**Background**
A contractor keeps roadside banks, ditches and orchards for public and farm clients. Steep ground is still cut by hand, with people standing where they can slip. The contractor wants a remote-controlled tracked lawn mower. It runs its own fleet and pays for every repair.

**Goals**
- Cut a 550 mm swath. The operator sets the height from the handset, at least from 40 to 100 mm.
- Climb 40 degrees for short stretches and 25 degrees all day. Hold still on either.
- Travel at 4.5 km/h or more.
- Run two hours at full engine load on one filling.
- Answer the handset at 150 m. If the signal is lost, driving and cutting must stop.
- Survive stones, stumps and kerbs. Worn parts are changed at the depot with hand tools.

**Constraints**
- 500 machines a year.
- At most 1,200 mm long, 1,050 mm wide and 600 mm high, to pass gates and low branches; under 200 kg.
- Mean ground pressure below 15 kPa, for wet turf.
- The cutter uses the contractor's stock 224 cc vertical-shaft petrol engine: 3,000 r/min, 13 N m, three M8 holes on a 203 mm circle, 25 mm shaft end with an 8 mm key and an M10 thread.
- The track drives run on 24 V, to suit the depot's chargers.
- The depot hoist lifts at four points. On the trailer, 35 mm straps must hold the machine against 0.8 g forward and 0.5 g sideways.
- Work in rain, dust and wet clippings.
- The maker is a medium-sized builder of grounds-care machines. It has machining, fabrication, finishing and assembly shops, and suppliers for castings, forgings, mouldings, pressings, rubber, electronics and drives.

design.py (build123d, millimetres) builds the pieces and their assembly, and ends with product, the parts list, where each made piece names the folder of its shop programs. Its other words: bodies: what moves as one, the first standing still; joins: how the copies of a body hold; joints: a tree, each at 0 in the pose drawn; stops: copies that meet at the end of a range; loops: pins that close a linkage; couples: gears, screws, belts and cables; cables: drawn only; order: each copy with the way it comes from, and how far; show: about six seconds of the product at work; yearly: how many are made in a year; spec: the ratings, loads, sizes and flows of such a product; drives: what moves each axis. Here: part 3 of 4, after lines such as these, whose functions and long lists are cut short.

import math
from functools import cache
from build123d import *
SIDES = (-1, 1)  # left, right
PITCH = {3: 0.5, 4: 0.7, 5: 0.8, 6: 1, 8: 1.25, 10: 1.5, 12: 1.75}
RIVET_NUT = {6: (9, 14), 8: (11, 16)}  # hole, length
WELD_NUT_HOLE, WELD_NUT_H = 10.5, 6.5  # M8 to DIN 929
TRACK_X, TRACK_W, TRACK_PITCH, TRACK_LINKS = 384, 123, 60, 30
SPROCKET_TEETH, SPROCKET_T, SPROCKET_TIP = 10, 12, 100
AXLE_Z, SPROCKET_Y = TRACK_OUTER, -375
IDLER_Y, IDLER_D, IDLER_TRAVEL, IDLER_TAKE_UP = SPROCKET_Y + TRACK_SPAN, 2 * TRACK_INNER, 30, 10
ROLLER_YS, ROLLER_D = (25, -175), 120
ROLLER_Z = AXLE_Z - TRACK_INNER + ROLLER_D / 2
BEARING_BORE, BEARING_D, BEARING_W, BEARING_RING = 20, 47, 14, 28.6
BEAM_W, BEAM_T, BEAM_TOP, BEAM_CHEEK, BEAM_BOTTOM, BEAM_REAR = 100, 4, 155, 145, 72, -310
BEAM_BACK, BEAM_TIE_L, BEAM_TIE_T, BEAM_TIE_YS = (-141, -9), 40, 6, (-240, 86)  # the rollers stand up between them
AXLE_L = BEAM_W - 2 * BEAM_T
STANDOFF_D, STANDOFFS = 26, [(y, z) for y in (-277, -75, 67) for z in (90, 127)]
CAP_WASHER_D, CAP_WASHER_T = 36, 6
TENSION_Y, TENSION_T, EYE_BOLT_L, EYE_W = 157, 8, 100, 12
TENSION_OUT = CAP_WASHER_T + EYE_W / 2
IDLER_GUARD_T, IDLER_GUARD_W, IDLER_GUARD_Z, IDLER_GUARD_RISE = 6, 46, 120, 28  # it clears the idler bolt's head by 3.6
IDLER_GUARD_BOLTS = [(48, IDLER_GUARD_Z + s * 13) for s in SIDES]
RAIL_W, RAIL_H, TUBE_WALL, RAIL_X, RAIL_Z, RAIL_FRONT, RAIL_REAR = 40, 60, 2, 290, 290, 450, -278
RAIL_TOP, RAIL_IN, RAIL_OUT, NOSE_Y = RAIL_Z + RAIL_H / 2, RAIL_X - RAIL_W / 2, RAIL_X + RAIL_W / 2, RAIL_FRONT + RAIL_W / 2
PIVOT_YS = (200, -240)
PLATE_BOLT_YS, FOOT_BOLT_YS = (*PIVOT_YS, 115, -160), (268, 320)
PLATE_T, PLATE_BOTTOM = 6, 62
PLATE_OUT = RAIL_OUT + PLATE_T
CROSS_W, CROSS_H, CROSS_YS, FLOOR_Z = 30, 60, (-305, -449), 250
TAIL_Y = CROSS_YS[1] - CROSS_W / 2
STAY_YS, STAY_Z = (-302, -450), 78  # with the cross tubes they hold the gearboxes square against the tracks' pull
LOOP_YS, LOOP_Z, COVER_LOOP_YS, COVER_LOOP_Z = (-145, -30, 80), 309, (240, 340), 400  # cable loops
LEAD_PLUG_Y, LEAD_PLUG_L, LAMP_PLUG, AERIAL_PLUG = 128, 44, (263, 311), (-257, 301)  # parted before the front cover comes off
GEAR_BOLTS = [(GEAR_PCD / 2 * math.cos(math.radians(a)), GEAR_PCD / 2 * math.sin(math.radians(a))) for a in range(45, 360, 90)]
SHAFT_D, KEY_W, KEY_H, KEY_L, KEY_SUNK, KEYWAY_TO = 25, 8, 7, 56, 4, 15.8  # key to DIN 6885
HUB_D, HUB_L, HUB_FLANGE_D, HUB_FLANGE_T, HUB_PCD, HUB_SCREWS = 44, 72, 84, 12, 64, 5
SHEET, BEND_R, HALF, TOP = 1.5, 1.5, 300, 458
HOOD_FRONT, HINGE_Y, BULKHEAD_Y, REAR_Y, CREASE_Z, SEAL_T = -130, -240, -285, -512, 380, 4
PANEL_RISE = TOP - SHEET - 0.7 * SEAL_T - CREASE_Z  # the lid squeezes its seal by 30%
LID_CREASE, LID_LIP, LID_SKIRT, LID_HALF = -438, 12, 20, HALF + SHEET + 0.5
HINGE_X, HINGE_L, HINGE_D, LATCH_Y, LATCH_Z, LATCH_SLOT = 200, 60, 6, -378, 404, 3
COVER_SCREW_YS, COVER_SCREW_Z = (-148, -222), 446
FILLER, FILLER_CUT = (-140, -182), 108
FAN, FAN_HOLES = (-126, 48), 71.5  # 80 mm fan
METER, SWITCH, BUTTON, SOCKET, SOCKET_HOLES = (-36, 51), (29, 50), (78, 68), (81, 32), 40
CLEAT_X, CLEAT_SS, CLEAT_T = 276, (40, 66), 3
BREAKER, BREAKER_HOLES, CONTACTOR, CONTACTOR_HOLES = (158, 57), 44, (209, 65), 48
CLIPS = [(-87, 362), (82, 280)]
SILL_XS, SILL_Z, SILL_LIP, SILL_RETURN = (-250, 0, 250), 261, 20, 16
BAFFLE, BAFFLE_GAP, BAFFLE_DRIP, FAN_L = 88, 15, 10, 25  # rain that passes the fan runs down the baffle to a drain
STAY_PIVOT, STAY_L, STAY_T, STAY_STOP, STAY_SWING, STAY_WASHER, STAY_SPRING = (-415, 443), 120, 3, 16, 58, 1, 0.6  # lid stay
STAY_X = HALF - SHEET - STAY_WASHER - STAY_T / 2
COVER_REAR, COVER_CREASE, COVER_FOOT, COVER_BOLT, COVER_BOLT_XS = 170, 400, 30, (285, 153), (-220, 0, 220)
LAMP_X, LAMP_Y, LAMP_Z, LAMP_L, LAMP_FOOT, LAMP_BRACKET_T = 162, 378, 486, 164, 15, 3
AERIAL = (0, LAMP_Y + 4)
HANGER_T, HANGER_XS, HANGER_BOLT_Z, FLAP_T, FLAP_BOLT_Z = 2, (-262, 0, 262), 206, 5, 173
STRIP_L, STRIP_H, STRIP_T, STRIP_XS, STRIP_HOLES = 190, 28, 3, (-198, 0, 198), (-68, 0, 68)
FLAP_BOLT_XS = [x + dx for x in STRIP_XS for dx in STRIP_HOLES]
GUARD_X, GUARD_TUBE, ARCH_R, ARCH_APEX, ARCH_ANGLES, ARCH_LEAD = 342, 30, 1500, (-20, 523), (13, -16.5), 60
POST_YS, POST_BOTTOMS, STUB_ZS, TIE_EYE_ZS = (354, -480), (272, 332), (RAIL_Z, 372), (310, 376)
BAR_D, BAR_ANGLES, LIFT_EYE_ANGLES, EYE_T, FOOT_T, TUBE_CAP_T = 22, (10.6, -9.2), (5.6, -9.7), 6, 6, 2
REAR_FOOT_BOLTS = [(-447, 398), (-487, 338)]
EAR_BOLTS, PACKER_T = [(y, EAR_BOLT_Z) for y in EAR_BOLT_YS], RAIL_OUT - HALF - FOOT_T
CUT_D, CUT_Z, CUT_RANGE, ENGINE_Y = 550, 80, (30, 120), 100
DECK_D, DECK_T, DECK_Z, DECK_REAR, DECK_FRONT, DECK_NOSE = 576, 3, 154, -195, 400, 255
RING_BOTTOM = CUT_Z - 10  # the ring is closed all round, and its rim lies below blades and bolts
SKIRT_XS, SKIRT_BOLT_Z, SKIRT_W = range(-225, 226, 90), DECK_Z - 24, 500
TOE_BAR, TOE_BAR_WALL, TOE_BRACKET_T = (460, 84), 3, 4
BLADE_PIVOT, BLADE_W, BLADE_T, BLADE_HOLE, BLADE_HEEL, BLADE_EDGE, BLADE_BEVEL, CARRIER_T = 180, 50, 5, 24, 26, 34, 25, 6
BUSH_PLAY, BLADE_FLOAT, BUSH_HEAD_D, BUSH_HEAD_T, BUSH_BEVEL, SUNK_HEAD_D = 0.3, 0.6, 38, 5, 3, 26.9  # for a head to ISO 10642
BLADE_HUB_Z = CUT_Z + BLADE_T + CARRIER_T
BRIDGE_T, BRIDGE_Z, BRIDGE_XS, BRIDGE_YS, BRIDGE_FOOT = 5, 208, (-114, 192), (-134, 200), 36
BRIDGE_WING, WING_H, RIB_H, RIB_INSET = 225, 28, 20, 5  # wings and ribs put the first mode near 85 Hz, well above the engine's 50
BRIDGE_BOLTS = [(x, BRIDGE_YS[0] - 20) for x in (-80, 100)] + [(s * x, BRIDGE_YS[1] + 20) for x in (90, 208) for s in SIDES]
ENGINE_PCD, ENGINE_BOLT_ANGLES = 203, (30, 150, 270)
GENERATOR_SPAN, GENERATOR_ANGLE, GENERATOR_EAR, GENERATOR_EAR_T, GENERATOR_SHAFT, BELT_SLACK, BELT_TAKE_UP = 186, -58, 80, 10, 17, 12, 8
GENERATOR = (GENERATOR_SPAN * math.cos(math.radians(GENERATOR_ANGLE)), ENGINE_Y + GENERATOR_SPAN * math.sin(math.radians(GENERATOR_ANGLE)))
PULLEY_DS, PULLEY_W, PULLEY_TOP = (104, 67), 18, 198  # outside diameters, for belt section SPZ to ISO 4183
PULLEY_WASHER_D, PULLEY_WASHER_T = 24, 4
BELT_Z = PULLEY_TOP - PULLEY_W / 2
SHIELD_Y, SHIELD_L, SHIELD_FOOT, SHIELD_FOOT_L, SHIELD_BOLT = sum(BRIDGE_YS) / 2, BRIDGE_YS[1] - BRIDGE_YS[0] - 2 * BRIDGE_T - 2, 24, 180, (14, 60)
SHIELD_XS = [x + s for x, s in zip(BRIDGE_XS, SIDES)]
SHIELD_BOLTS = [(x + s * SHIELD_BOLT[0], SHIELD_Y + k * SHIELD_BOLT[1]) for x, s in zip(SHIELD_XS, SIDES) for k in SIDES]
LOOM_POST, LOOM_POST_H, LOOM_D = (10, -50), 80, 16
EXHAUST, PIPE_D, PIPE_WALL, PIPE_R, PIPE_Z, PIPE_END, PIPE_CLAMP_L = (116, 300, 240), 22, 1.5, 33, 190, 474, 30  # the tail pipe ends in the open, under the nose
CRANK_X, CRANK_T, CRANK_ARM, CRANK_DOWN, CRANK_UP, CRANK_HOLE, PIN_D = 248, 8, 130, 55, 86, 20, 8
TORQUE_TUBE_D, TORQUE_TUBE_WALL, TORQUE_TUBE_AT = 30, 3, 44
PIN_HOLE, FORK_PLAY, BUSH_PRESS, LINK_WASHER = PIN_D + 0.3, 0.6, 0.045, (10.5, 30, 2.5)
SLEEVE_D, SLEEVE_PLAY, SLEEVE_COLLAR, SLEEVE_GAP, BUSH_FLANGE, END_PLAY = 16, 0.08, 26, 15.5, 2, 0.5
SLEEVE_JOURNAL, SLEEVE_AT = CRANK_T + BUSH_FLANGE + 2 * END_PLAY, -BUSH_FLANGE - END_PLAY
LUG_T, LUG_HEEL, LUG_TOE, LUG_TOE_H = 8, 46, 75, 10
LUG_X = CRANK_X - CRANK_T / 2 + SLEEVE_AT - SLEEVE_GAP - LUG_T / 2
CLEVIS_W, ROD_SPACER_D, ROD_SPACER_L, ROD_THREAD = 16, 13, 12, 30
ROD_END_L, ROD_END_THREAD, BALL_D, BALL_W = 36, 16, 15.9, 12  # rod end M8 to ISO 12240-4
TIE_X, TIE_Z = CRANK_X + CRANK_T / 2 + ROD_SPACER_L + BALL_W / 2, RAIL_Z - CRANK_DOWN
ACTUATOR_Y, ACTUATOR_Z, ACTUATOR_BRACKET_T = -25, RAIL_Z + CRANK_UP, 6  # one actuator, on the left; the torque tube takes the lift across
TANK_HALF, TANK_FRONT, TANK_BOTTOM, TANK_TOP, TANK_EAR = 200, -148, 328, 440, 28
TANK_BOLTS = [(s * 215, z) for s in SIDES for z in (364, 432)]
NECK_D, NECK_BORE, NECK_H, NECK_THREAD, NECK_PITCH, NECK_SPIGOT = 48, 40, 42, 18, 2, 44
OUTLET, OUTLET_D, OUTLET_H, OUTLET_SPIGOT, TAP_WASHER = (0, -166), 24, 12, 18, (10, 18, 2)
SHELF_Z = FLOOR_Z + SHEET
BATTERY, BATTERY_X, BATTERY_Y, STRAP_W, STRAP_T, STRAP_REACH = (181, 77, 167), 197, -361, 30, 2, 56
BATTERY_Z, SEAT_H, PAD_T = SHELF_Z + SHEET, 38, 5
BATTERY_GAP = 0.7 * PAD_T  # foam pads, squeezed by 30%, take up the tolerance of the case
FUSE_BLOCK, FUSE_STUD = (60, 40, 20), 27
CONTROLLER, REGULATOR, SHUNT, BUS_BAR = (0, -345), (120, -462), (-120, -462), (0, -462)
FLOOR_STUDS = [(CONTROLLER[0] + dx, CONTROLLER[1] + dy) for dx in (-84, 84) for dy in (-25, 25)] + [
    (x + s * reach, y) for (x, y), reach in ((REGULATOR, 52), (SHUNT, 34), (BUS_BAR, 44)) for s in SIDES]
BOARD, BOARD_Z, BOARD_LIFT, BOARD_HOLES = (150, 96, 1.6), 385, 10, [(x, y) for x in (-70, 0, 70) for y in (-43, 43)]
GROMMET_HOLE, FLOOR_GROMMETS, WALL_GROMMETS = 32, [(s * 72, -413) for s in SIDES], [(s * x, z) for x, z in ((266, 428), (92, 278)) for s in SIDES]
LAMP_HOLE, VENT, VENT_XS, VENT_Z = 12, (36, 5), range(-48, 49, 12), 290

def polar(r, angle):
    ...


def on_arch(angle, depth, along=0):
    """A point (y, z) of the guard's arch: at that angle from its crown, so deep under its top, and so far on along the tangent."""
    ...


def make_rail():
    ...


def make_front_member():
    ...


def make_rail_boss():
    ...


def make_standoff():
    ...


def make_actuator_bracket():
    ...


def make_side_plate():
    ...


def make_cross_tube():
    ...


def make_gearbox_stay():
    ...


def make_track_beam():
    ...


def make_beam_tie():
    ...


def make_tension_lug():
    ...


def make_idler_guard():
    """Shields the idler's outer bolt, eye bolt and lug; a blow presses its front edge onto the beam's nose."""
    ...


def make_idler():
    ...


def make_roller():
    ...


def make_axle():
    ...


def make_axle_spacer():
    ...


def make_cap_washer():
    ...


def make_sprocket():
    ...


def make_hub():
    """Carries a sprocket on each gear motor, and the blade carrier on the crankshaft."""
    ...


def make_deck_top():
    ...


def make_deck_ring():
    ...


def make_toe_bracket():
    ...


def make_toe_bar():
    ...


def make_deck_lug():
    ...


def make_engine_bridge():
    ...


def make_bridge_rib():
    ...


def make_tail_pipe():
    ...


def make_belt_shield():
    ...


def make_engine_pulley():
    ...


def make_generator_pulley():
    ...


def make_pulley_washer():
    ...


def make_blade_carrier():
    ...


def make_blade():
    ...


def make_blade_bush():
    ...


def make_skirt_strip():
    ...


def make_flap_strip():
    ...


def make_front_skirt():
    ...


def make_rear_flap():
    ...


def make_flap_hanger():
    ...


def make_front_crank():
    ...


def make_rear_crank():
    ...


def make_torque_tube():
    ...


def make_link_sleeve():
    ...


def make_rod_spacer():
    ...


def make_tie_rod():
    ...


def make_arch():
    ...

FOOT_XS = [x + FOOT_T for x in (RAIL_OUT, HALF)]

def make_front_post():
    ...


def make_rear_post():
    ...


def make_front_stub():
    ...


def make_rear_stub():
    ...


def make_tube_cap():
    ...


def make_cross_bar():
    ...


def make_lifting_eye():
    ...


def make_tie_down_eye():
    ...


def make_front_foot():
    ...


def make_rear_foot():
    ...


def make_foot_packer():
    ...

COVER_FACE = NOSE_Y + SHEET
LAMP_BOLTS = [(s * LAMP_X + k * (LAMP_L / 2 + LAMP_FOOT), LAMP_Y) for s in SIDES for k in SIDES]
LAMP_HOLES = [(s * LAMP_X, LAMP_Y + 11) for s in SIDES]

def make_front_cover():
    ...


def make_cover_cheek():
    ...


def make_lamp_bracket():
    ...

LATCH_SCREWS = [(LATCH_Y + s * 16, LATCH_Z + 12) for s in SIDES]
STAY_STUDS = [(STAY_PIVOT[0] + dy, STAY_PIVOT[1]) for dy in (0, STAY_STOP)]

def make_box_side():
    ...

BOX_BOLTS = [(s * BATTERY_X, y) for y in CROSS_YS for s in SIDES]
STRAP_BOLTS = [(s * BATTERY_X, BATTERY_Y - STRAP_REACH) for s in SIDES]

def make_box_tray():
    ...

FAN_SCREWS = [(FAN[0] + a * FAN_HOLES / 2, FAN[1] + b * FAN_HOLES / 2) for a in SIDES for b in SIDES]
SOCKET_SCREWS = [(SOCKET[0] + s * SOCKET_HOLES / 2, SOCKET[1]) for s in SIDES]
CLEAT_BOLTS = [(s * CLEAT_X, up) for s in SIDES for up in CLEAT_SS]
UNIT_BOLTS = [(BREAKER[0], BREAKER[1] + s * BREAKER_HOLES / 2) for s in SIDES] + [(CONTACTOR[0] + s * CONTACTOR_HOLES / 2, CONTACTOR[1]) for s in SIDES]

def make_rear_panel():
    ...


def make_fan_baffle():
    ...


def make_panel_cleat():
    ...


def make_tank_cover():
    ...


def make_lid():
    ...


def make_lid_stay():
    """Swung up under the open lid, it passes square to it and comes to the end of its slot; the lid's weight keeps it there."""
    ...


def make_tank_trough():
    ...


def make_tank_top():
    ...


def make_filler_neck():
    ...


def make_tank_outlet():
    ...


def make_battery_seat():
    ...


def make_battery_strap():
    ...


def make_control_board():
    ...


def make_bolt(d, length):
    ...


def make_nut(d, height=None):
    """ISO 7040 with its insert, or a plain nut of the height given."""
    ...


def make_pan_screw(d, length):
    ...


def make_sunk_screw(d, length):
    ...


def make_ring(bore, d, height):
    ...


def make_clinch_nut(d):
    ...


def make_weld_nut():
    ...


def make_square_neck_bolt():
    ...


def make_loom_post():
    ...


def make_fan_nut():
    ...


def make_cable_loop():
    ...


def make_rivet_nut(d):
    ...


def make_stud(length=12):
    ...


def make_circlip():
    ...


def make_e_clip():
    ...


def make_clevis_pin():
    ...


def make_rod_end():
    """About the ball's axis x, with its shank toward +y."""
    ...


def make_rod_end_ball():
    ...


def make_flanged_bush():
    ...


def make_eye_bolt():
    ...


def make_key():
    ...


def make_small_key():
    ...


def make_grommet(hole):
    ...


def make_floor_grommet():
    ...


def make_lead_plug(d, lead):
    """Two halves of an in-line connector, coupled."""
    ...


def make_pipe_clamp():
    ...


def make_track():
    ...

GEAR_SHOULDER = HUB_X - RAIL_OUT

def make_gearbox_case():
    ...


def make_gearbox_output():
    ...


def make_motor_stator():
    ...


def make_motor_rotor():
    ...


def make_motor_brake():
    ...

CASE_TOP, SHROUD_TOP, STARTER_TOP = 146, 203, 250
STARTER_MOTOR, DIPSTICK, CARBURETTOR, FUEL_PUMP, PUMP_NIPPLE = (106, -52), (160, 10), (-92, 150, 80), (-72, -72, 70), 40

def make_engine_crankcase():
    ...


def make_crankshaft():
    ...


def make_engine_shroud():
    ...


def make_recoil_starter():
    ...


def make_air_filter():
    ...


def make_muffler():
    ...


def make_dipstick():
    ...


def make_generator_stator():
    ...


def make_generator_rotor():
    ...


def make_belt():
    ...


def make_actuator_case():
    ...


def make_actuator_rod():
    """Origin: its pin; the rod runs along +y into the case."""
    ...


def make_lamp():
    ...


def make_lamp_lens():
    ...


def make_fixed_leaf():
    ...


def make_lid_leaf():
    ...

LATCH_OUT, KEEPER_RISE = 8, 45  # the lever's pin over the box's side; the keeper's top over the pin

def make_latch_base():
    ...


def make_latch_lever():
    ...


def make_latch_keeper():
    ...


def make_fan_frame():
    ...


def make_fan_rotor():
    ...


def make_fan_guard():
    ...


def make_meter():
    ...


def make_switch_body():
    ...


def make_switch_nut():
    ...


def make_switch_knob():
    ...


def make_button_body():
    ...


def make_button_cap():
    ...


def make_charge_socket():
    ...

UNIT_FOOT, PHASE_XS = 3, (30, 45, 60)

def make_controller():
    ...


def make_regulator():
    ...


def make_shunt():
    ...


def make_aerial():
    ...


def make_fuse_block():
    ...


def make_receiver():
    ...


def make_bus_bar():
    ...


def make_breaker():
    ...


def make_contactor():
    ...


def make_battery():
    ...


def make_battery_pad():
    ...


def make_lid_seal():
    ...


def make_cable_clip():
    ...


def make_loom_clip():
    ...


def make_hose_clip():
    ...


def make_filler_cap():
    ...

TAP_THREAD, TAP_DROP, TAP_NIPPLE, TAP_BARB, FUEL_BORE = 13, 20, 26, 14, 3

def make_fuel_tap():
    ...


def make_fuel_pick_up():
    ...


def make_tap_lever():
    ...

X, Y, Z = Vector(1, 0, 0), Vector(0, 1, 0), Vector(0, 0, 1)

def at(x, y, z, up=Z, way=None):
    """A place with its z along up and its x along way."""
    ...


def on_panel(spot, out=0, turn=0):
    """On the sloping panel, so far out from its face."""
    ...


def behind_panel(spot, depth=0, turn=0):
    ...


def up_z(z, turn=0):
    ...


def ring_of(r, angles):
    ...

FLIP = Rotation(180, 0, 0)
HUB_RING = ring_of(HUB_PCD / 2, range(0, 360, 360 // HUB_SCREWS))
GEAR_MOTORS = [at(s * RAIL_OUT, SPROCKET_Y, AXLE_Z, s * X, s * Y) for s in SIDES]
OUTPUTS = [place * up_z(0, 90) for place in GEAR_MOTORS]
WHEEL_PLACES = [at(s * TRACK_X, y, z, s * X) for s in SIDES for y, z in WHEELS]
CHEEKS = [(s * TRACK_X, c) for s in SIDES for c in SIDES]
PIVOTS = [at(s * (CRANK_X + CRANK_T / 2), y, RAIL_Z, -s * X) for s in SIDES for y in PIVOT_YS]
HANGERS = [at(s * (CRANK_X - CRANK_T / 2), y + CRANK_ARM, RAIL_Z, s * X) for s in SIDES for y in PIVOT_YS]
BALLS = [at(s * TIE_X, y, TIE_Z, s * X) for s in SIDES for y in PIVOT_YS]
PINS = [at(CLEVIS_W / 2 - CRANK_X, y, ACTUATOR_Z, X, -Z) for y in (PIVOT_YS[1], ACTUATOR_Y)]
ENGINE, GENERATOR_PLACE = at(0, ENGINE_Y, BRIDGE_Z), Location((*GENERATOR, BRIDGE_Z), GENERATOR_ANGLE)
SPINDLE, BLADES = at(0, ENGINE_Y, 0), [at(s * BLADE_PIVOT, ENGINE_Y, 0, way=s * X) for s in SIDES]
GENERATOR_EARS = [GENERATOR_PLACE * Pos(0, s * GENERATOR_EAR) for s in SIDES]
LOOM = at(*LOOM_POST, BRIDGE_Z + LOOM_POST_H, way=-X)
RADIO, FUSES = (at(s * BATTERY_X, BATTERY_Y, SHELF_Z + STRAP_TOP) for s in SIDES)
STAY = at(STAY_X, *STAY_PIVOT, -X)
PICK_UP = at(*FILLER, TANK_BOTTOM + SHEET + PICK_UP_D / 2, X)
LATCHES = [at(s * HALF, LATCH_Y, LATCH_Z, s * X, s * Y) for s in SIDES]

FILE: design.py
LAMP_ENDS = [(s * LAMP_X + k * LAMP_L / 2, k) for s in SIDES for k in SIDES]
BATTERIES = [at(s * BATTERY_X, BATTERY_Y, BATTERY_Z) for s in SIDES]
PADS = [at(0, 0, BATTERY[2] + BATTERY_GAP, -Z), *(at(0, s * (BATTERY[1] / 2 + BATTERY_GAP), BATTERY[2] / 2, -s * Y) for s in SIDES),  # three in the strap
        *(at(s * (BATTERY[0] / 2 + BATTERY_GAP), 0, SEAT_H / 2, -s * X, Z) for s in SIDES)]  # two in the seat
BOARD_PLACE = at(0, BULKHEAD_Y - BOARD_LIFT, BOARD_Z, -Y)
TAP = at(*OUTLET, TANK_BOTTOM - OUTLET_H - 0.8 * TAP_WASHER[2], way=Y)  # the washer is squeezed by 20%
HOSE_ENDS = [at(*(TAP * Pos(0, TAP_NIPPLE - 12, -TAP_DROP)).position, -X, Z), at(*(ENGINE * Pos(FUEL_PUMP) * Pos(0, 12 - PUMP_NIPPLE)).position, -Y, Z)]
FLAP_Y = TAIL_Y - HANGER_T

if __name__ == "__main__":
    rail, front_member, rail_boss, actuator_bracket, side_plate, cross_tube = make_rail(), make_front_member(), make_rail_boss(), make_actuator_bracket(), make_side_plate(), make_cross_tube()
    track_beam, standoff, tension_lug, idler, roller, axle, axle_spacer = make_track_beam(), make_standoff(), make_tension_lug(), make_idler(), make_roller(), make_axle(), make_axle_spacer()
    sprocket, hub, cap_washer, track, key, circlip, eye_bolt = make_sprocket(), make_hub(), make_cap_washer(), make_track(), make_key(), make_circlip(), make_eye_bolt()
    gearbox_case, gearbox_output, motor_stator, motor_rotor, motor_brake = make_gearbox_case(), make_gearbox_output(), make_motor_stator(), make_motor_rotor(), make_motor_brake()
    inner_ring, outer_ring = make_ring(BEARING_BORE, BEARING_RING, BEARING_W), make_ring(BEARING_RING + 0.1, BEARING_D, BEARING_W)
    deck_lug, blade, blade_bush, front_crank, rear_crank, link_sleeve, tie_rod = make_deck_lug(), make_blade(), make_blade_bush(), make_front_crank(), make_rear_crank(), make_link_sleeve(), make_tie_rod()
    flanged_bush, clevis_pin, e_clip, actuator_case, actuator_rod = make_flanged_bush(), make_clevis_pin(), make_e_clip(), make_actuator_case(), make_actuator_rod()
    rod_end, rod_end_ball, rod_spacer, battery_seat, beam_tie = make_rod_end(), make_rod_end_ball(), make_rod_spacer(), make_battery_seat(), make_beam_tie()
    arch, front_post, rear_post, front_stub, rear_stub, tube_cap, cross_bar = make_arch(), make_front_post(), make_rear_post(), make_front_stub(), make_rear_stub(), make_tube_cap(), make_cross_bar()
    lifting_eye, tie_down_eye, front_foot, rear_foot, cover_cheek, lamp_bracket = make_lifting_eye(), make_tie_down_eye(), make_front_foot(), make_rear_foot(), make_cover_cheek(), make_lamp_bracket()
    box_side, panel_cleat, flap_strip, battery_strap, battery, battery_pad, stud = make_box_side(), make_panel_cleat(), make_flap_strip(), make_battery_strap(), make_battery(), make_battery_pad(), make_stud()
    lamp, lamp_lens, fixed_leaf, lid_leaf, cable_clip = make_lamp(), make_lamp_lens(), make_fixed_leaf(), make_lid_leaf(), make_cable_clip()
    latch_base, latch_lever, latch_keeper = make_latch_base(), make_latch_lever(), make_latch_keeper()
    gearbox_stay, belt_shield, cable_loop, hose_clip, square_neck_bolt = make_gearbox_stay(), make_belt_shield(), make_cable_loop(), make_hose_clip(), make_square_neck_bolt()
    toe_bracket, bridge_rib, foot_packer, floor_grommet = make_toe_bracket(), make_bridge_rib(), make_foot_packer(), make_floor_grommet()
    blade_bolt, lamp_plug, fan_nut, idler_guard = make_sunk_screw(12, 35), make_lead_plug(12, 4), make_fan_nut(), make_idler_guard()

    assembly = Compound(children=[
        *[at(s * (RAIL_OUT + PLATE_T / 2), 0, 0) * side_plate for s in SIDES],  # Side plate
        *[at(0, y, FLOOR_Z - CROSS_H / 2) * cross_tube for y in CROSS_YS],  # Cross tube
        *[at(0, y, STAY_Z) * gearbox_stay for y in STAY_YS],  # Gearbox stay
        *[at(s * RAIL_X, 0, RAIL_Z, -s * Z, -s * X) * rail for s in SIDES],  # Rail
        at(0, RAIL_FRONT, RAIL_Z) * front_member,  # Front member-1
        *[at(s * RAIL_IN, y, RAIL_Z, s * X) * rail_boss for s in SIDES for y in PLATE_BOLT_YS + FOOT_BOLT_YS],  # Rail boss
        at(-CRANK_X, ACTUATOR_Y, RAIL_TOP, way=-X) * actuator_bracket,  # Actuator bracket-1
        *[at(s * RAIL_IN, y, LOOP_Z, way=-s * X) * cable_loop for s in SIDES for y in LOOP_YS],  # Cable loop
        *[at(s * PLATE_OUT, y, RAIL_Z, s * X) * make_bolt(10, 20) for s in SIDES for y in PLATE_BOLT_YS],  # Frame bolt

        *[place * gearbox_case for place in GEAR_MOTORS],  # Gearbox case
        *[place * gearbox_output for place in OUTPUTS],  # Gearbox output
        *[place * motor_stator for place in GEAR_MOTORS],  # Motor stator
        *[place * motor_rotor for place in GEAR_MOTORS],  # Motor rotor
        *[place * motor_brake for place in GEAR_MOTORS],  # Motor brake
        *[place * Pos(*spot, PLATE_T) * make_bolt(10, 25) for place in GEAR_MOTORS for spot in GEAR_BOLTS],  # Gearbox bolt
        *[place * Pos(SHAFT_D / 2 - KEY_SUNK, 0, GEAR_SHOULDER + HUB_L / 2) * key for place in OUTPUTS],  # Key
        *[place * up_z(GEAR_SHOULDER) * hub for place in OUTPUTS],  # Hub
        *[place * up_z(GEAR_SHOULDER + HUB_FLANGE_T) * sprocket for place in OUTPUTS],  # Sprocket
        *[place * spot * up_z(GEAR_SHOULDER + HUB_FLANGE_T + SPROCKET_T) * make_bolt(8, 25) for place in OUTPUTS for spot in HUB_RING],  # Sprocket bolt
        *[place * up_z(GEAR_SHOULDER + HUB_L) * cap_washer for place in OUTPUTS],  # Cap washer
        *[place * up_z(GEAR_SHOULDER + HUB_L + CAP_WASHER_T) * make_bolt(10, 25) for place in OUTPUTS],  # Hub bolt

        *[at(s * TRACK_X, 0, 0) * track_beam for s in SIDES],  # Track beam
        *[at(s * TRACK_X, y, BEAM_CHEEK) * beam_tie for s in SIDES for y in BEAM_TIE_YS],  # Beam tie
        *[at(s * PLATE_OUT, y, z, s * X) * standoff for s in SIDES for y, z in STANDOFFS],  # Standoff
        *[at(s * RAIL_OUT, y, z, -s * X) * make_bolt(10, 20) for s in SIDES for y, z in STANDOFFS],  # Beam bolt
        *[at(x + c * BEAM_W / 2, TENSION_Y, AXLE_Z, Y, c * X) * tension_lug for x, c in CHEEKS],  # Tension lug
        *[place * idler for place in WHEEL_PLACES[::3]],  # Idler
        *[place * roller for k, place in enumerate(WHEEL_PLACES) if k % 3],  # Roller
        *[place * up_z(z) * inner_ring for place in WHEEL_PLACES for z in (-BEARING_W, 0)],  # Bearing inner ring
        *[place * up_z(z) * outer_ring for place in WHEEL_PLACES for z in (-BEARING_W, 0)],  # Bearing outer ring
        *[place * up_z(BEARING_W) * circlip for place in WHEEL_PLACES],  # Circlip
        *[place * up_z(-AXLE_L / 2) * axle for place in WHEEL_PLACES],  # Axle
        *[place * up_z(BEARING_W) * axle_spacer for place in WHEEL_PLACES],  # Axle spacer
        *[at(x + c * BEAM_W / 2, y, ROLLER_Z, c * X) * make_bolt(10, 20) for x, c in CHEEKS for y in ROLLER_YS],  # Roller bolt
        *[at(x + c * BEAM_W / 2, IDLER_Y, AXLE_Z, c * X) * cap_washer for x, c in CHEEKS],  # Cap washer
        *[at(x + c * (BEAM_W / 2 + TENSION_OUT), IDLER_Y, AXLE_Z, X, -Y) * eye_bolt for x, c in CHEEKS],  # Eye bolt
        *[at(x + c * (BEAM_W / 2 + TENSION_OUT + EYE_W / 2), IDLER_Y, AXLE_Z, c * X) * make_bolt(10, 35) for x, c in CHEEKS],  # Idler bolt
        *[at(x + c * (BEAM_W / 2 + TENSION_OUT), TENSION_Y + TENSION_T / 2, AXLE_Z, Y, Z) * make_nut(10) for x, c in CHEEKS],  # Tension nut
        *[at(s * (TRACK_X + BEAM_W / 2), 0, IDLER_GUARD_Z, s * X) * idler_guard for s in SIDES],  # Idler guard
        *[at(s * (TRACK_X + BEAM_W / 2 + IDLER_GUARD_T), y, z, s * X) * make_bolt(8, 20) for s in SIDES for y, z in IDLER_GUARD_BOLTS],  # Guard bolt
        *[at(s * (TRACK_X + BEAM_W / 2 - BEAM_T), y, z, -s * X) * make_weld_nut() for s in SIDES for y, z in IDLER_GUARD_BOLTS],  # Guard nut
        *[at(s * TRACK_X, SPROCKET_Y, AXLE_Z) * track for s in SIDES],  # Track

        at(0, 0, 0) * make_deck_top(),  # Deck top-1
        at(0, ENGINE_Y, RING_BOTTOM) * make_deck_ring(),  # Deck ring-1
        *[at(s * LUG_X, y + CRANK_ARM, DECK_Z) * Rot(0, 0, turn) * deck_lug for s in SIDES for y, turn in zip(PIVOT_YS, (180, 0))],  # Deck lug
        *[at(s * (DECK_NOSE + TOE_BRACKET_T / 2), 0, 0) * toe_bracket for s in SIDES],  # Toe bracket
        at(0, *TOE_BAR) * make_toe_bar(),  # Toe bar-1
        at(0, DECK_FRONT + FLAP_T / 2, SKIRT_BOLT_Z) * make_front_skirt(),  # Front skirt-1
        at(0, DECK_FRONT + FLAP_T + STRIP_T / 2, SKIRT_BOLT_Z) * make_skirt_strip(),  # Skirt strip-1
        *[at(x, DECK_FRONT + FLAP_T + STRIP_T, SKIRT_BOLT_Z, Y) * make_bolt(6, 20) for x in SKIRT_XS],  # Skirt bolt
        *[at(x, DECK_FRONT - DECK_T, SKIRT_BOLT_Z, -Y) * make_nut(6) for x in SKIRT_XS],  # Skirt nut
        at(0, 0, 0) * make_engine_bridge(),  # Engine bridge-1
        *[at(x - s * RIB_INSET, sum(BRIDGE_YS) / 2, BRIDGE_Z - BRIDGE_T) * bridge_rib for x, s in zip(BRIDGE_XS, SIDES)],  # Bridge rib
        *[at(x, y, DECK_Z + BRIDGE_T) * make_weld_nut() for x, y in BRIDGE_BOLTS],  # Bridge nut
        *[at(x, y, DECK_Z - DECK_T, -Z) * make_bolt(8, 16) for x, y in BRIDGE_BOLTS],  # Bridge bolt
        ENGINE * make_engine_crankcase(),  # Engine crankcase-1
        ENGINE * make_crankshaft(),  # Crankshaft-1
        ENGINE * make_engine_shroud(),  # Engine shroud-1
        ENGINE * up_z(SHROUD_TOP) * make_recoil_starter(),  # Recoil starter-1
        ENGINE * make_air_filter(),  # Air filter-1
        ENGINE * make_muffler(),  # Muffler-1
        at(*EXHAUST) * make_pipe_clamp(),  # Pipe clamp-1
        at(*EXHAUST) * make_tail_pipe(),  # Tail pipe-1
        ENGINE * Pos(*DIPSTICK, 136) * make_dipstick(),  # Dipstick-1
        *[ENGINE * spot * up_z(-BRIDGE_T) * FLIP * make_bolt(8, 20) for spot in ring_of(ENGINE_PCD / 2, ENGINE_BOLT_ANGLES)],  # Engine bolt
        GENERATOR_PLACE * make_generator_stator(),  # Generator stator-1
        GENERATOR_PLACE * make_generator_rotor(),  # Generator rotor-1
        *[place * up_z(-BRIDGE_T) * FLIP * square_neck_bolt for place in GENERATOR_EARS],  # Generator bolt
        *[place * up_z(GENERATOR_EAR_T) * make_nut(8) for place in GENERATOR_EARS],  # Generator nut
        GENERATOR_PLACE * Pos(GENERATOR_SHAFT / 2 - 3, 0, BELT_Z - BRIDGE_Z + 0.5) * make_small_key(),  # Generator key-1
        GENERATOR_PLACE * up_z(PULLEY_TOP - BRIDGE_Z) * make_generator_pulley(),  # Generator pulley-1
        at(*GENERATOR, PULLEY_TOP - PULLEY_W, -Z) * make_pulley_washer(),  # Pulley washer-1
        at(*GENERATOR, PULLEY_TOP - PULLEY_W - PULLEY_WASHER_T, -Z) * make_bolt(6, 16),  # Pulley bolt-1
        SPINDLE * up_z(BELT_Z, GENERATOR_ANGLE) * make_belt(),  # Belt-1
        *[at(x, SHIELD_Y, DECK_Z, way=s * X) * belt_shield for x, s in zip(SHIELD_XS, SIDES)],  # Belt shield
        *[at(x, y, DECK_Z + SHEET) * make_bolt(6, 10) for x, y in SHIELD_BOLTS],  # Shield bolt
        *[at(x, y, DECK_Z - DECK_T, -Z) * make_clinch_nut(6) for x, y in SHIELD_BOLTS],  # Shield nut
        at(*LOOM_POST, BRIDGE_Z) * make_loom_post(),  # Loom post-1
        LOOM * make_loom_clip(),  # Loom clip-1
        *[place * make_bolt(6, 12) for place in (at(*LOOM_POST, BRIDGE_Z - BRIDGE_T, -Z), LOOM * up_z(2))],  # Loom bolt
        SPINDLE * Pos(SHAFT_D / 2 - KEY_SUNK, 0, BLADE_HUB_Z + HUB_L) * key,  # Key-3
        SPINDLE * up_z(PULLEY_TOP) * make_engine_pulley(),  # Engine pulley-1
        SPINDLE * up_z(BLADE_HUB_Z) * hub,  # Hub-3
        SPINDLE * up_z(BLADE_HUB_Z - CAP_WASHER_T) * cap_washer,  # Cap washer-7
        SPINDLE * up_z(BLADE_HUB_Z - CAP_WASHER_T) * FLIP * make_bolt(10, 50),  # Crankshaft bolt-1
        SPINDLE * up_z(CUT_Z + BLADE_T) * make_blade_carrier(),  # Blade carrier-1
        *[SPINDLE * spot * up_z(CUT_Z + BLADE_T) * FLIP * make_bolt(8, 16) for spot in HUB_RING],  # Carrier bolt
        *[place * up_z(CUT_Z - BLADE_FLOAT / 2) * blade for place in BLADES],  # Blade
        *[place * up_z(CUT_Z - BLADE_FLOAT) * blade_bush for place in BLADES],  # Blade bush
        *[place * up_z(CUT_Z - BLADE_FLOAT - BUSH_HEAD_T) * FLIP * blade_bolt for place in BLADES],  # Blade bolt
        *[place * up_z(BLADE_HUB_Z) * make_nut(12) for place in BLADES],  # Blade nut

        *[at(s * CRANK_X, PIVOT_YS[0], RAIL_Z) * front_crank for s in SIDES],  # Front crank
        *[at(s * CRANK_X, PIVOT_YS[1], RAIL_Z) * rear_crank for s in SIDES],  # Rear crank
        at(0, PIVOT_YS[1] + TORQUE_TUBE_AT, RAIL_Z) * make_torque_tube(),  # Torque tube-1
        *[place * flanged_bush for place in PIVOTS + HANGERS],  # Crank bush
        *[place * up_z(SLEEVE_AT) * link_sleeve for place in PIVOTS + HANGERS],  # Link sleeve
        *[place * up_z(SLEEVE_AT + SLEEVE_JOURNAL) * make_ring(*LINK_WASHER) for place in PIVOTS + HANGERS],  # Link washer
        *[place * up_z(SLEEVE_AT + SLEEVE_JOURNAL + LINK_WASHER[2]) * make_bolt(10, 50) for place in PIVOTS],  # Pivot bolt
        *[place * up_z(SLEEVE_AT + SLEEVE_JOURNAL + LINK_WASHER[2]) * make_bolt(10, 50) for place in HANGERS],  # Lug bolt

        *[place * up_z(SLEEVE_AT - SLEEVE_GAP - LUG_T) * FLIP * make_nut(10) for place in HANGERS],  # Lug nut
        *[at(s * TIE_X, sum(PIVOT_YS) / 2, TIE_Z, Y) * tie_rod for s in SIDES],  # Tie rod
        *[at(s * TIE_X, y, TIE_Z, way=k * X) * rod_end for s in SIDES for y, k in zip(PIVOT_YS, SIDES)],  # Rod end
        *[at(s * TIE_X, y + k * ROD_END_L, TIE_Z, k * Y) * make_nut(8, 4) for s in SIDES for y, k in zip(PIVOT_YS, SIDES)],  # Lock nut
        *[place * rod_end_ball for place in BALLS],  # Rod end ball
        *[place * up_z(-BALL_W / 2 - ROD_SPACER_L) * rod_spacer for place in BALLS],  # Rod spacer
        *[place * up_z(BALL_W / 2) * make_bolt(8, 45) for place in BALLS],  # Rod bolt
        *[place * up_z(-BALL_W / 2 - ROD_SPACER_L - CRANK_T) * FLIP * make_nut(8) for place in BALLS],  # Rod nut
        *[place * clevis_pin for place in PINS],  # Clevis pin
        *[place * up_z(-CLEVIS_W - 0.92) * e_clip for place in PINS],  # E-clip
        at(-CRANK_X, ACTUATOR_Y, ACTUATOR_Z, -Z, X) * actuator_case,  # Actuator case-1
        at(-CRANK_X, PIVOT_YS[1], ACTUATOR_Z) * actuator_rod,  # Actuator rod-1

        at(0, 0, 0) * make_box_tray(),  # Box tray-1
        *[at(s * (HALF - SHEET / 2), 0, 0) * box_side for s in SIDES],  # Box side
        *[on_panel((s * CLEAT_X, sum(CLEAT_SS) / 2), -SHEET - CLEAT_T / 2, 90 - s * 90) * panel_cleat for s in SIDES],  # Panel cleat
        *[at(x, y, FLOOR_Z) * stud for x, y in FLOOR_STUDS],  # Floor stud
        *[at(x, REAR_Y + 2 * SHEET, SILL_Z, Y) * make_clinch_nut(5) for x in SILL_XS],  # Sill nut
        *[at(s * (HALF - SHEET), y, COVER_SCREW_Z, -s * X) * make_clinch_nut(5) for s in SIDES for y in COVER_SCREW_YS],  # Cover nut
        *[BOARD_PLACE * Pos(*spot, -BOARD_LIFT) * make_ring(3, 4.2, BOARD_LIFT) for spot in BOARD_HOLES],  # Board standoff
        *[at(x, y, FLOOR_Z) * floor_grommet for x, y in FLOOR_GROMMETS],  # Floor grommet
        *[at(x, BULKHEAD_Y, z, -Y) * make_grommet(GROMMET_HOLE) for x, z in WALL_GROMMETS],  # Grommet
        *[at(x, y, SHELF_Z + STRAP_T * (y == CROSS_YS[0])) * make_bolt(8, 20) for x, y in BOX_BOLTS],  # Box bolt
        *[at(x, y, FLOOR_Z, -Z) * make_rivet_nut(8) for x, y in BOX_BOLTS],  # Box nut
        *[place * up_z(-SHEET) * battery_seat for place in BATTERIES],  # Battery seat
        *[place * battery for place in BATTERIES],  # Battery
        *[place * spot * battery_pad for place in BATTERIES for spot in PADS],  # Battery pad
        *[place * up_z(-SHEET) * battery_strap for place in BATTERIES],  # Battery strap
        *[at(x, y, SHELF_Z + STRAP_T) * make_bolt(8, 16) for x, y in STRAP_BOLTS],  # Strap bolt
        *[at(x, y, FLOOR_Z, -Z) * make_weld_nut() for x, y in STRAP_BOLTS],  # Strap nut
        FUSES * make_fuse_block(),  # Fuse block-1
        *[FUSES * Pos(0, s * FUSE_STUD, -STRAP_T) * stud for s in SIDES],  # Fuse stud
        *[FUSES * Pos(0, s * FUSE_STUD, UNIT_FOOT) * make_nut(5) for s in SIDES],  # Fuse nut
        RADIO * make_receiver(),  # Receiver-1
        *[RADIO * Pos(0, s * FUSE_STUD, -STRAP_T) * stud for s in SIDES],  # Receiver stud
        *[RADIO * Pos(0, s * FUSE_STUD, UNIT_FOOT) * make_nut(5) for s in SIDES],  # Receiver nut
        at(*CONTROLLER, SHELF_Z) * make_controller(),  # Motor controller-1
        at(*REGULATOR, SHELF_Z) * make_regulator(),  # Regulator-1
        at(*SHUNT, SHELF_Z) * make_shunt(),  # Shunt-1
        at(*BUS_BAR, SHELF_Z) * make_bus_bar(),  # Bus bar-1
        *[at(x, y, SHELF_Z + UNIT_FOOT, way=Y) * make_nut(5) for x, y in FLOOR_STUDS],  # Stud nut
        BOARD_PLACE * make_control_board(),  # Control board-1
        *[BOARD_PLACE * Pos(*spot, BOARD[2]) * make_pan_screw(3, 6) for spot in BOARD_HOLES],  # Board screw

        at(0, 0, 0) * make_tank_trough(),  # Tank trough-1
        at(0, 0, 0) * make_tank_top(),  # Tank top-1
        at(*FILLER, TANK_TOP, -Z) * make_filler_neck(),  # Filler neck-1
        at(*OUTLET, TANK_BOTTOM) * make_tank_outlet(),  # Tank outlet-1
        at(*FILLER, TANK_TOP + NECK_H) * make_filler_cap(),  # Filler cap-1
        TAP * make_ring(*TAP_WASHER),  # Tap washer-1
        TAP * make_fuel_tap(),  # Fuel tap-1
        TAP * make_tap_lever(),  # Tap lever-1
        PICK_UP * make_fuel_pick_up(),  # Fuel pick-up-1
        *[place * up_z(3) * hose_clip for place in HOSE_ENDS],  # Hose clip
        *[at(x, BULKHEAD_Y - SHEET, z, -Y) * make_bolt(6, 12) for x, z in TANK_BOLTS],  # Tank bolt
        *[at(x, BULKHEAD_Y + SHEET, z, Y) * make_nut(6) for x, z in TANK_BOLTS],  # Tank nut

        at(0, 0, 0) * make_rear_panel(),  # Rear panel-1
        *[on_panel(spot) * make_bolt(8, 16) for spot in CLEAT_BOLTS],  # Panel bolt
        *[behind_panel(spot, CLEAT_T) * make_weld_nut() for spot in CLEAT_BOLTS],  # Panel nut
        *[at(x, REAR_Y, SILL_Z, -Y) * make_pan_screw(5, 8) for x in SILL_XS],  # Sill bolt
        on_panel(FAN, -SHEET) * make_fan_frame(),  # Fan frame-1
        on_panel(FAN, -SHEET) * make_fan_rotor(),  # Fan rotor-1
        on_panel(FAN) * make_fan_guard(),  # Fan guard-1
        *[on_panel(spot, 1.8) * make_pan_screw(4, 35) for spot in FAN_SCREWS],  # Fan screw
        *[behind_panel(spot, FAN_L) * fan_nut for spot in FAN_SCREWS],  # Fan nut
        on_panel(FAN, -2 * SHEET - FAN_L - BAFFLE_GAP) * make_fan_baffle(),  # Fan baffle-1
        *[behind_panel(spot, FAN_L + BAFFLE_GAP + SHEET) * make_pan_screw(4, 8) for spot in FAN_SCREWS],  # Baffle screw
        on_panel(METER) * make_meter(),  # Voltmeter-1
        behind_panel(METER) * make_ring(52, 61, 6),  # Meter nut-1
        on_panel(SWITCH) * make_switch_body(),  # Switch body-1
        on_panel(SWITCH) * make_switch_knob(),  # Switch knob-1
        on_panel(SWITCH) * make_switch_nut(),  # Switch nut-1
        on_panel(BUTTON) * make_button_body(),  # Button body-1
        on_panel(BUTTON) * make_button_cap(),  # Button cap-1
        behind_panel(BUTTON) * make_ring(19, 25, 4),  # Button nut-1
        on_panel(SOCKET) * make_charge_socket(),  # Charging socket-1
        *[on_panel(spot, 2.5) * make_pan_screw(4, 10) for spot in SOCKET_SCREWS],  # Socket screw
        *[behind_panel(spot) * make_nut(4) for spot in SOCKET_SCREWS],  # Socket nut
        behind_panel(BREAKER, turn=90) * make_breaker(),  # Breaker-1
        behind_panel(CONTACTOR) * make_contactor(),  # Contactor-1
        *[on_panel(spot) * make_bolt(6, 12) for spot in UNIT_BOLTS],  # Unit bolt
        *[behind_panel(spot, UNIT_FOOT) * make_nut(6) for spot in UNIT_BOLTS],  # Unit nut
        *[at(x, REAR_Y + SHEET, z, Y, -Z if z > 300 else Z) * cable_clip for x, z in CLIPS],  # Cable clip
        *[at(x, REAR_Y + SHEET + 2, z, Y) * make_bolt(6, 12) for x, z in CLIPS],  # Clip bolt
        *[at(x, REAR_Y, z, -Y) * make_nut(6) for x, z in CLIPS],  # Clip nut
        at(0, LID_CREASE + 9, CREASE_Z + PANEL_RISE) * make_lid_seal(),  # Lid seal-1

        at(0, 0, 0) * make_tank_cover(),  # Tank cover-1
        at(0, 0, 0) * make_lid(),  # Lid-1
        *[at(s * HINGE_X, HINGE_Y, TOP) * fixed_leaf for s in SIDES],  # Fixed leaf
        *[at(s * HINGE_X, HINGE_Y, TOP) * lid_leaf for s in SIDES],  # Lid leaf
        *[at(s * (HALF + SHEET), y, COVER_SCREW_Z, s * X) * make_pan_screw(5, 8) for s in SIDES for y in COVER_SCREW_YS],  # Cover screw
        *[place * latch_base for place in LATCHES],  # Latch base
        *[place * latch_lever for place in LATCHES],  # Latch lever
        *[place * Pos(0, KEEPER_RISE, LID_HALF - HALF) * latch_keeper for place in LATCHES],  # Latch keeper
        *[at(s * (HALF + SHEET), y, z, s * X) * make_pan_screw(4, 10) for s in SIDES for y, z in LATCH_SCREWS],  # Latch screw
        *[at(s * (HALF - SHEET), y, z, -s * X) * make_nut(4) for s in SIDES for y, z in LATCH_SCREWS],  # Latch nut
        at(HALF, *STAY_STUDS[0], -X) * make_stud(15),  # Stay stud-1
        at(HALF, *STAY_STUDS[1], -X) * make_stud(8),  # Stop stud-1
        STAY * up_z(-STAY_T / 2 - STAY_WASHER) * make_ring(5.3, 10, STAY_WASHER),  # Stay washer-1
        at(STAY_X, *STAY_PIVOT) * make_lid_stay(),  # Lid stay-1
        STAY * up_z(STAY_T / 2) * make_ring(5.3, 10, 0.5),  # Stay spring-1
        STAY * up_z(STAY_T / 2 + STAY_SPRING) * make_nut(5),  # Stay nut-1

        at(0, TAIL_Y - HANGER_T / 2, 0) * make_flap_hanger(),  # Flap hanger-1
        *[at(x, FLAP_Y, HANGER_BOLT_Z, -Y) * make_bolt(6, 16) for x in HANGER_XS],  # Hanger bolt
        *[at(x, TAIL_Y, HANGER_BOLT_Z, Y) * make_rivet_nut(6) for x in HANGER_XS],  # Hanger nut
        at(0, FLAP_Y - FLAP_T / 2, FLAP_BOLT_Z) * make_rear_flap(),  # Rear flap-1
        *[at(x, FLAP_Y - FLAP_T - STRIP_T / 2, FLAP_BOLT_Z) * flap_strip for x in STRIP_XS],  # Flap strip
        *[at(x, FLAP_Y - FLAP_T - STRIP_T, FLAP_BOLT_Z, -Y) * make_bolt(6, 20) for x in FLAP_BOLT_XS],  # Flap bolt
        *[at(x, TAIL_Y, FLAP_BOLT_Z, Y) * make_nut(6) for x in FLAP_BOLT_XS],  # Flap nut

        at(0, 0, 0) * make_front_cover(),  # Front cover-1
        *[at(s * (HALF - SHEET / 2), 0, 0) * cover_cheek for s in SIDES],  # Cover cheek
        *[at(s * (HALF - SHEET), y, COVER_LOOP_Z, way=-s * X) * cable_loop for s in SIDES for y in COVER_LOOP_YS],  # Cover loop
        *[at(s * COVER_BOLT[0], COVER_BOLT[1], RAIL_TOP + SHEET) * make_bolt(6, 16) for s in SIDES],  # Cover foot bolt
        *[at(s * COVER_BOLT[0], COVER_BOLT[1], RAIL_TOP, -Z) * make_rivet_nut(6) for s in SIDES],  # Cover foot nut
        *[at(x, COVER_FACE, RAIL_Z, Y) * make_bolt(6, 16) for x in COVER_BOLT_XS],  # Nose bolt
        *[at(x, NOSE_Y, RAIL_Z, -Y) * make_rivet_nut(6) for x in COVER_BOLT_XS],  # Nose nut
        *[at(s * LAMP_X, LAMP_Y, LAMP_Z) * lamp for s in SIDES],  # Lamp
        *[at(s * LAMP_X, LAMP_Y, LAMP_Z) * lamp_lens for s in SIDES],  # Lamp lens
        *[at(x, LAMP_Y, TOP, way=k * X) * lamp_bracket for x, k in LAMP_ENDS],  # Lamp bracket
        *[at(x + k * LAMP_BRACKET_T, LAMP_Y, LAMP_Z, k * X) * make_pan_screw(5, 10) for x, k in LAMP_ENDS],  # Lamp screw
        *[at(x, y, TOP + LAMP_BRACKET_T) * make_bolt(6, 12) for x, y in LAMP_BOLTS],  # Lamp bolt
        *[at(x, y, TOP - SHEET, -Z) * make_nut(6) for x, y in LAMP_BOLTS],  # Lamp nut
        *[at(x, y, TOP - SHEET) * make_grommet(LAMP_HOLE) for x, y in LAMP_HOLES],  # Lamp grommet
        at(*AERIAL, TOP) * make_aerial(),  # Aerial-1
        at(*AERIAL, TOP - SHEET, -Z) * make_ring(LAMP_HOLE, 18, 4),  # Aerial nut-1
        *[at(s * LAMP_PLUG[0], LEAD_PLUG_Y, LAMP_PLUG[1], Y) * lamp_plug for s in SIDES],  # Lamp plug
        at(AERIAL_PLUG[0], LEAD_PLUG_Y, AERIAL_PLUG[1], Y) * make_lead_plug(9, 3),  # Aerial plug-1

        *[at(s * GUARD_X, 0, 0) * arch for s in SIDES],  # Arch
        *[at(s * GUARD_X, POST_YS[0], POST_BOTTOMS[0]) * front_post for s in SIDES],  # Front post
        *[at(s * GUARD_X, POST_YS[1], POST_BOTTOMS[1]) * rear_post for s in SIDES],  # Rear post
        *[at(s * FOOT_XS[0], POST_YS[0], STUB_ZS[0], s * X) * front_stub for s in SIDES],  # Front stub
        *[at(s * FOOT_XS[1], POST_YS[1], STUB_ZS[1], s * X) * rear_stub for s in SIDES],  # Rear stub
        *[at(s * (RAIL_OUT + FOOT_T / 2), POST_YS[0], STUB_ZS[0]) * front_foot for s in SIDES],  # Front foot
        *[at(s * (HALF + FOOT_T / 2), 0, 0) * rear_foot for s in SIDES],  # Rear foot
        *[at(s * (RAIL_OUT - PACKER_T / 2), 0, 0) * foot_packer for s in SIDES],  # Foot packer
        *[at(s * GUARD_X, *on_arch(a, GUARD_TUBE / 2, k * ARCH_LEAD), k * Vector(0, *polar(1, -a))) * tube_cap for s in SIDES for a, k in zip(ARCH_ANGLES, (1, -1))],  # Tube cap
        *[at(s * GUARD_X, y, z, -Z) * tube_cap for s in SIDES for y, z in zip(POST_YS, POST_BOTTOMS)],  # Tube cap
        *[at(0, *on_arch(a, GUARD_TUBE / 2)) * cross_bar for a in BAR_ANGLES],  # Cross bar
        *[Location((s * GUARD_X, *on_arch(a, GUARD_TUBE)), (-a, 0, 0)) * lifting_eye for s in SIDES for a in LIFT_EYE_ANGLES],  # Lifting eye
        *[at(s * GUARD_X, y + k * GUARD_TUBE / 2, z, way=k * X) * tie_down_eye for s in SIDES for y, z, k in zip(POST_YS, TIE_EYE_ZS, (1, -1))],  # Tie down eye
        *[at(s * FOOT_XS[0], y, RAIL_Z, s * X, Z) * make_bolt(10, 20) for s in SIDES for y in FOOT_BOLT_YS],  # Front foot bolt
        *[at(s * (HALF - SHEET), y, z, -s * X) * make_bolt(8, 20) for s in SIDES for y, z in REAR_FOOT_BOLTS],  # Rear foot bolt
        *[at(s * FOOT_XS[1], y, z, s * X) * make_nut(8) for s in SIDES for y, z in REAR_FOOT_BOLTS],  # Rear foot nut
        *[at(s * PLATE_OUT, y, z, s * X) * make_bolt(10, 35) for s in SIDES for y, z in EAR_BOLTS],  # Ear bolt
        *[at(s * (HALF - SHEET), y, z, -s * X) * make_nut(10) for s in SIDES for y, z in EAR_BOLTS],  # Ear nut
    ])


# ---------------------------------------------------------------- the product

def n(piece, *numbers):
    return [f"{piece}-{k}" for k in numbers]


def first(count, *pieces):
    return [f"{piece}-{k + 1}" for piece in pieces for k in range(count)]


def block(k, count, *pieces):
    """The k-th lot of so many copies: k is 0 on the left and 1 on the right."""
    return [f"{piece}-{k * count + i + 1}" for piece in pieces for i in range(count)]


def made(material, finish, *names):
    return {name: {"folder": name.lower().replace(" ", "_"), "material": material, "finish": finish} for name in names}


def standard(size, *names, **more):
    return {name: {"bought": size, **more} for name in names}


def locked(size, *names, **more):
    """Screws that have no lock nut."""
    return standard(f"{size} with locking patch", *names, **more)


def part_of(unit_name, material, finish, grams, **more):
    return {"bought": unit_name, "material": material, "finish": finish, "grams": grams, **more}


def thread(male, d, start, end, pitch=None):
    return {"male": male, "d": d, "pitch": pitch or PITCH[d], "from": list(start), "to": list(end)}


def put(copies, way=None, travel=None, **more):
    return {"put": [copies] if isinstance(copies, str) else copies, **({"from": list(way), "travel": travel} if way else {}), **more}


def group(name, steps, way=None, travel=None, **more):
    return [{"group": name, "steps": steps}, put(f"@{name}", way, travel, **more)]


def bolted(count, name, way, travel=30, k=0):
    """Bolts from one side, then their nuts from the other."""
    return [put(block(k, count, f"{name} bolt"), way, travel), put(block(k, count, f"{name} nut"), -way, 14)]


def hinge(name, on, where, axis, **more):
    return {"name": name, "type": "hinge", "on": on, "moves": name, "at": list(where), "axis": list(axis), **more}


def slide(name, on, where, axis, limits, **more):
    return {**hinge(name, on, where, axis, **more), "type": "slide", "range": limits}


BLACK, RED, ZINC, YELLOW_ZINC = "#16181b paint", "#c4142b paint", "zinc steel", "#9a8b52 zinc steel"
S235, DC01, C45 = "mild steel S235", "steel DC01", "steel C45"
GEAR_MOTOR = "brushless gear motor 24 V 700 W 2000 rpm with planetary gearbox 14:1, Hall sensors and spring-applied brake"
PETROL_ENGINE = "single-cylinder vertical-shaft four-stroke petrol engine 224 cc, governed at 3000 rpm, with 24 V starter motor, automatic choke and pulse fuel pump"
ALTERNATOR, ACTUATOR = "permanent-magnet alternator 28 V 1.5 kW", "linear actuator 24 V 1500 N stroke 60, self-locking, with end switches"
LIGHT_BAR, CASE_FAN, MAIN_SWITCH, START_BUTTON = "LED light bar 24 V 18 W", "fan 80 x 25 with brushless motor, 24 V 2 W", "two-pole battery isolator switch 24 V, 150 A and 10 A", "push button 19 mm 24 V 2 A"
HOOK_LATCH, BUTT_HINGE, FUEL_TAP, ROD_END = "spring-loaded hook latch 50 mm", "weld-on butt hinge 60 mm", "fuel tap M10 with inlet barb", "rod end ISO 12240-4 K M8, female"
WHEEL_BEARING = "sealed ball bearing 6204-2RS C3, 20 x 47 x 14"

PIECES = {
    **made(S235, BLACK, "Cross tube", "Gearbox stay", "Rail", "Front member", "Rail boss", "Actuator bracket", "Beam tie", "Standoff", "Tension lug",
           "Deck top", "Deck ring", "Deck lug", "Toe bracket", "Toe bar", "Engine bridge", "Bridge rib", "Front crank", "Rear crank", "Torque tube", "Battery strap", "Lamp bracket",
           "Arch", "Front post", "Rear post", "Front stub", "Rear stub", "Front foot", "Rear foot", "Foot packer", "Tube cap", "Cross bar", "Lifting eye", "Tie down eye"),
    **made(DC01, RED, "Front cover", "Cover cheek", "Box tray", "Box side", "Panel cleat", "Rear panel", "Tank cover", "Lid", "Flap hanger", "Battery seat"),
    **made(DC01, BLACK, "Tank trough", "Tank top", "Belt shield", "Fan baffle"),
    **made("stainless steel 304", "stainless steel", "Tail pipe"),
    **made(S235, BLACK, "Filler neck", "Tank outlet"),
    **made(S235, ZINC, "Axle spacer", "Tie rod", "Rod spacer", "Skirt strip", "Lid stay"),
    **made(S235, YELLOW_ZINC, "Flap strip"),
    **made(C45, ZINC, "Axle", "Hub", "Link sleeve", "Engine pulley", "Generator pulley"),
    **made("structural steel S355", BLACK, "Side plate", "Track beam", "Idler guard", "Blade carrier"),
    **made("wear steel 450 HB", BLACK, "Sprocket"),
    **made("alloy steel 42CrMo4", BLACK, "Blade"), **made("alloy steel 42CrMo4", ZINC, "Blade bush", "Cap washer", "Pulley washer"),
    **made("ductile iron", BLACK, "Idler", "Roller"),
    **made("rubber NR", "black rubber", "Rear flap", "Front skirt"),
    **made("FR4", "green", "Control board"),
    **standard("ISO10642 M12x35 class 10.9", "Blade bolt"), **standard("ISO7040 M12", "Blade nut"),
    **locked("ISO4017 M10x20", "Frame bolt", "Beam bolt", "Roller bolt", "Front foot bolt"),
    **locked("ISO4017 M10x25", "Hub bolt", "Gearbox bolt"), **locked("ISO4017 M10x35", "Idler bolt"), **locked("ISO4017 M10x50", "Pivot bolt", "Crankshaft bolt"),
    **standard("ISO4017 M10x50", "Lug bolt"), **standard("ISO4017 M10x35", "Ear bolt"), **standard("ISO7040 M10", "Lug nut", "Tension nut", "Ear nut"),
    **locked("ISO4017 M8x16", "Carrier bolt", "Strap bolt", "Bridge bolt"), **locked("ISO4017 M8x20", "Engine bolt", "Box bolt", "Guard bolt"), **locked("ISO4017 M8x25", "Sprocket bolt"),
    **locked("ISO4017 M8x16", "Panel bolt", finish=YELLOW_ZINC), **standard("ISO4017 M6x12", "Unit bolt", finish=YELLOW_ZINC),
    **standard("ISO4017 M8x20", "Rear foot bolt"), **standard("ISO4017 M8x45", "Rod bolt"),
    **standard("ISO7040 M8", "Rod nut", "Rear foot nut", "Generator nut"), **standard("ISO4035 M8", "Lock nut"),
    "Generator bolt": part_of("cup head square neck bolt ISO 8678 M8 x 30", "steel", ZINC, 18, threads=[thread(True, 8, (0, 0, -5), (0, 0, -30))]),
    "Link washer": part_of("large washer ISO 7093 M10", "steel", ZINC, 12),
    **dict.fromkeys(("Bridge nut", "Strap nut", "Panel nut", "Guard nut"), part_of("hexagon weld nut DIN 929 M8", "steel", "steel", 5, threads=[thread(False, 8, (0, 0, -0.9), (0, 0, WELD_NUT_H))])),
    **{name: part_of(f"blind rivet nut M{d}, knurled, flush head", "steel", ZINC, d / 2, threads=[thread(False, d, (0, 0, 0), (0, 0, RIVET_NUT[d][1]))])
       for name, d in (("Box nut", 8), ("Hanger nut", 6), ("Cover foot nut", 6), ("Nose nut", 6))},
    **locked("ISO4017 M6x10", "Shield bolt"), **locked("ISO4017 M6x12", "Loom bolt"), **locked("ISO4017 M6x16", "Pulley bolt", "Hanger bolt", "Nose bolt", "Cover foot bolt"),
    **standard("ISO4017 M6x12", "Tank bolt", "Clip bolt", "Lamp bolt"), **standard("ISO4017 M6x20", "Skirt bolt", "Flap bolt"),
    **standard("ISO7040 M6", "Skirt nut", "Tank nut", "Unit nut", "Clip nut", "Flap nut", "Lamp nut"),
    **locked("ISO7045 M5x8", "Cover screw", "Sill bolt"), **locked("ISO7045 M5x10", "Lamp screw"), **standard("ISO7040 M5", "Stud nut", "Fuse nut", "Receiver nut", "Stay nut"),
    **standard("STUD M5x12", "Floor stud", "Fuse stud", "Receiver stud"), **standard("STUD M5x15", "Stay stud"), **standard("STUD M5x8", "Stop stud"),
    **standard("NYLON M5", "Stay washer"), **standard("DIN137 M5", "Stay spring"),
    **locked("ISO7045 M4x35", "Fan screw"), **locked("ISO7045 M4x8", "Baffle screw"), **standard("ISO7045 M4x10", "Socket screw", "Latch screw"), **standard("ISO10511 M4", "Socket nut", "Latch nut"),
    **locked("ISO7045 M3x6", "Board screw"), **standard("STANDOFF M3x10", "Board standoff"), **standard("CLINCH M6", "Shield nut"), **standard("CLINCH M5", "Cover nut", "Sill nut"),
    **standard("DIN6799 6", "E-clip"),
    "Bearing inner ring": part_of(WHEEL_BEARING, "steel", "steel", 33),
    "Bearing outer ring": part_of(WHEEL_BEARING, "steel", "steel", 73),
    "Circlip": part_of("internal circlip DIN 472 47 x 1.75", "spring steel", "blackened steel", 7, flexible=True),
    "Key": part_of("parallel key DIN 6885 A 8 x 7 x 56", "steel", "steel", 24),
    "Generator key": part_of("parallel key DIN 6885 A 5 x 5 x 14", "steel", "steel", 3),
    "Eye bolt": part_of("eye bolt DIN 444 LB M10 x 100", "steel", ZINC, 75, threads=[thread(True, 10, (EYE_BOLT_L, 0, 0), (14, 0, 0))]),
    "Crank bush": part_of("flanged plain bush 16 x 20 x 10", "sintered bronze", "bronze", 11),
    "Rod end": part_of(ROD_END, "steel", ZINC, 38, threads=[thread(False, 8, (0, ROD_END_L, 0), (0, ROD_END_L - ROD_END_THREAD, 0))]),
    "Rod end ball": part_of(ROD_END, "steel", "chrome", 10),
    "Clevis pin": part_of("grooved clevis pin 8 x 19", "steel", ZINC, 9),
    "Track": part_of("rubber track belt 123 x 60 x 30 links, with steel cores", "rubber", "#2a2c31 rubber", 8000),
    "Belt": part_of("cogged narrow V-belt XPZ 630", "rubber", "black rubber", 45),
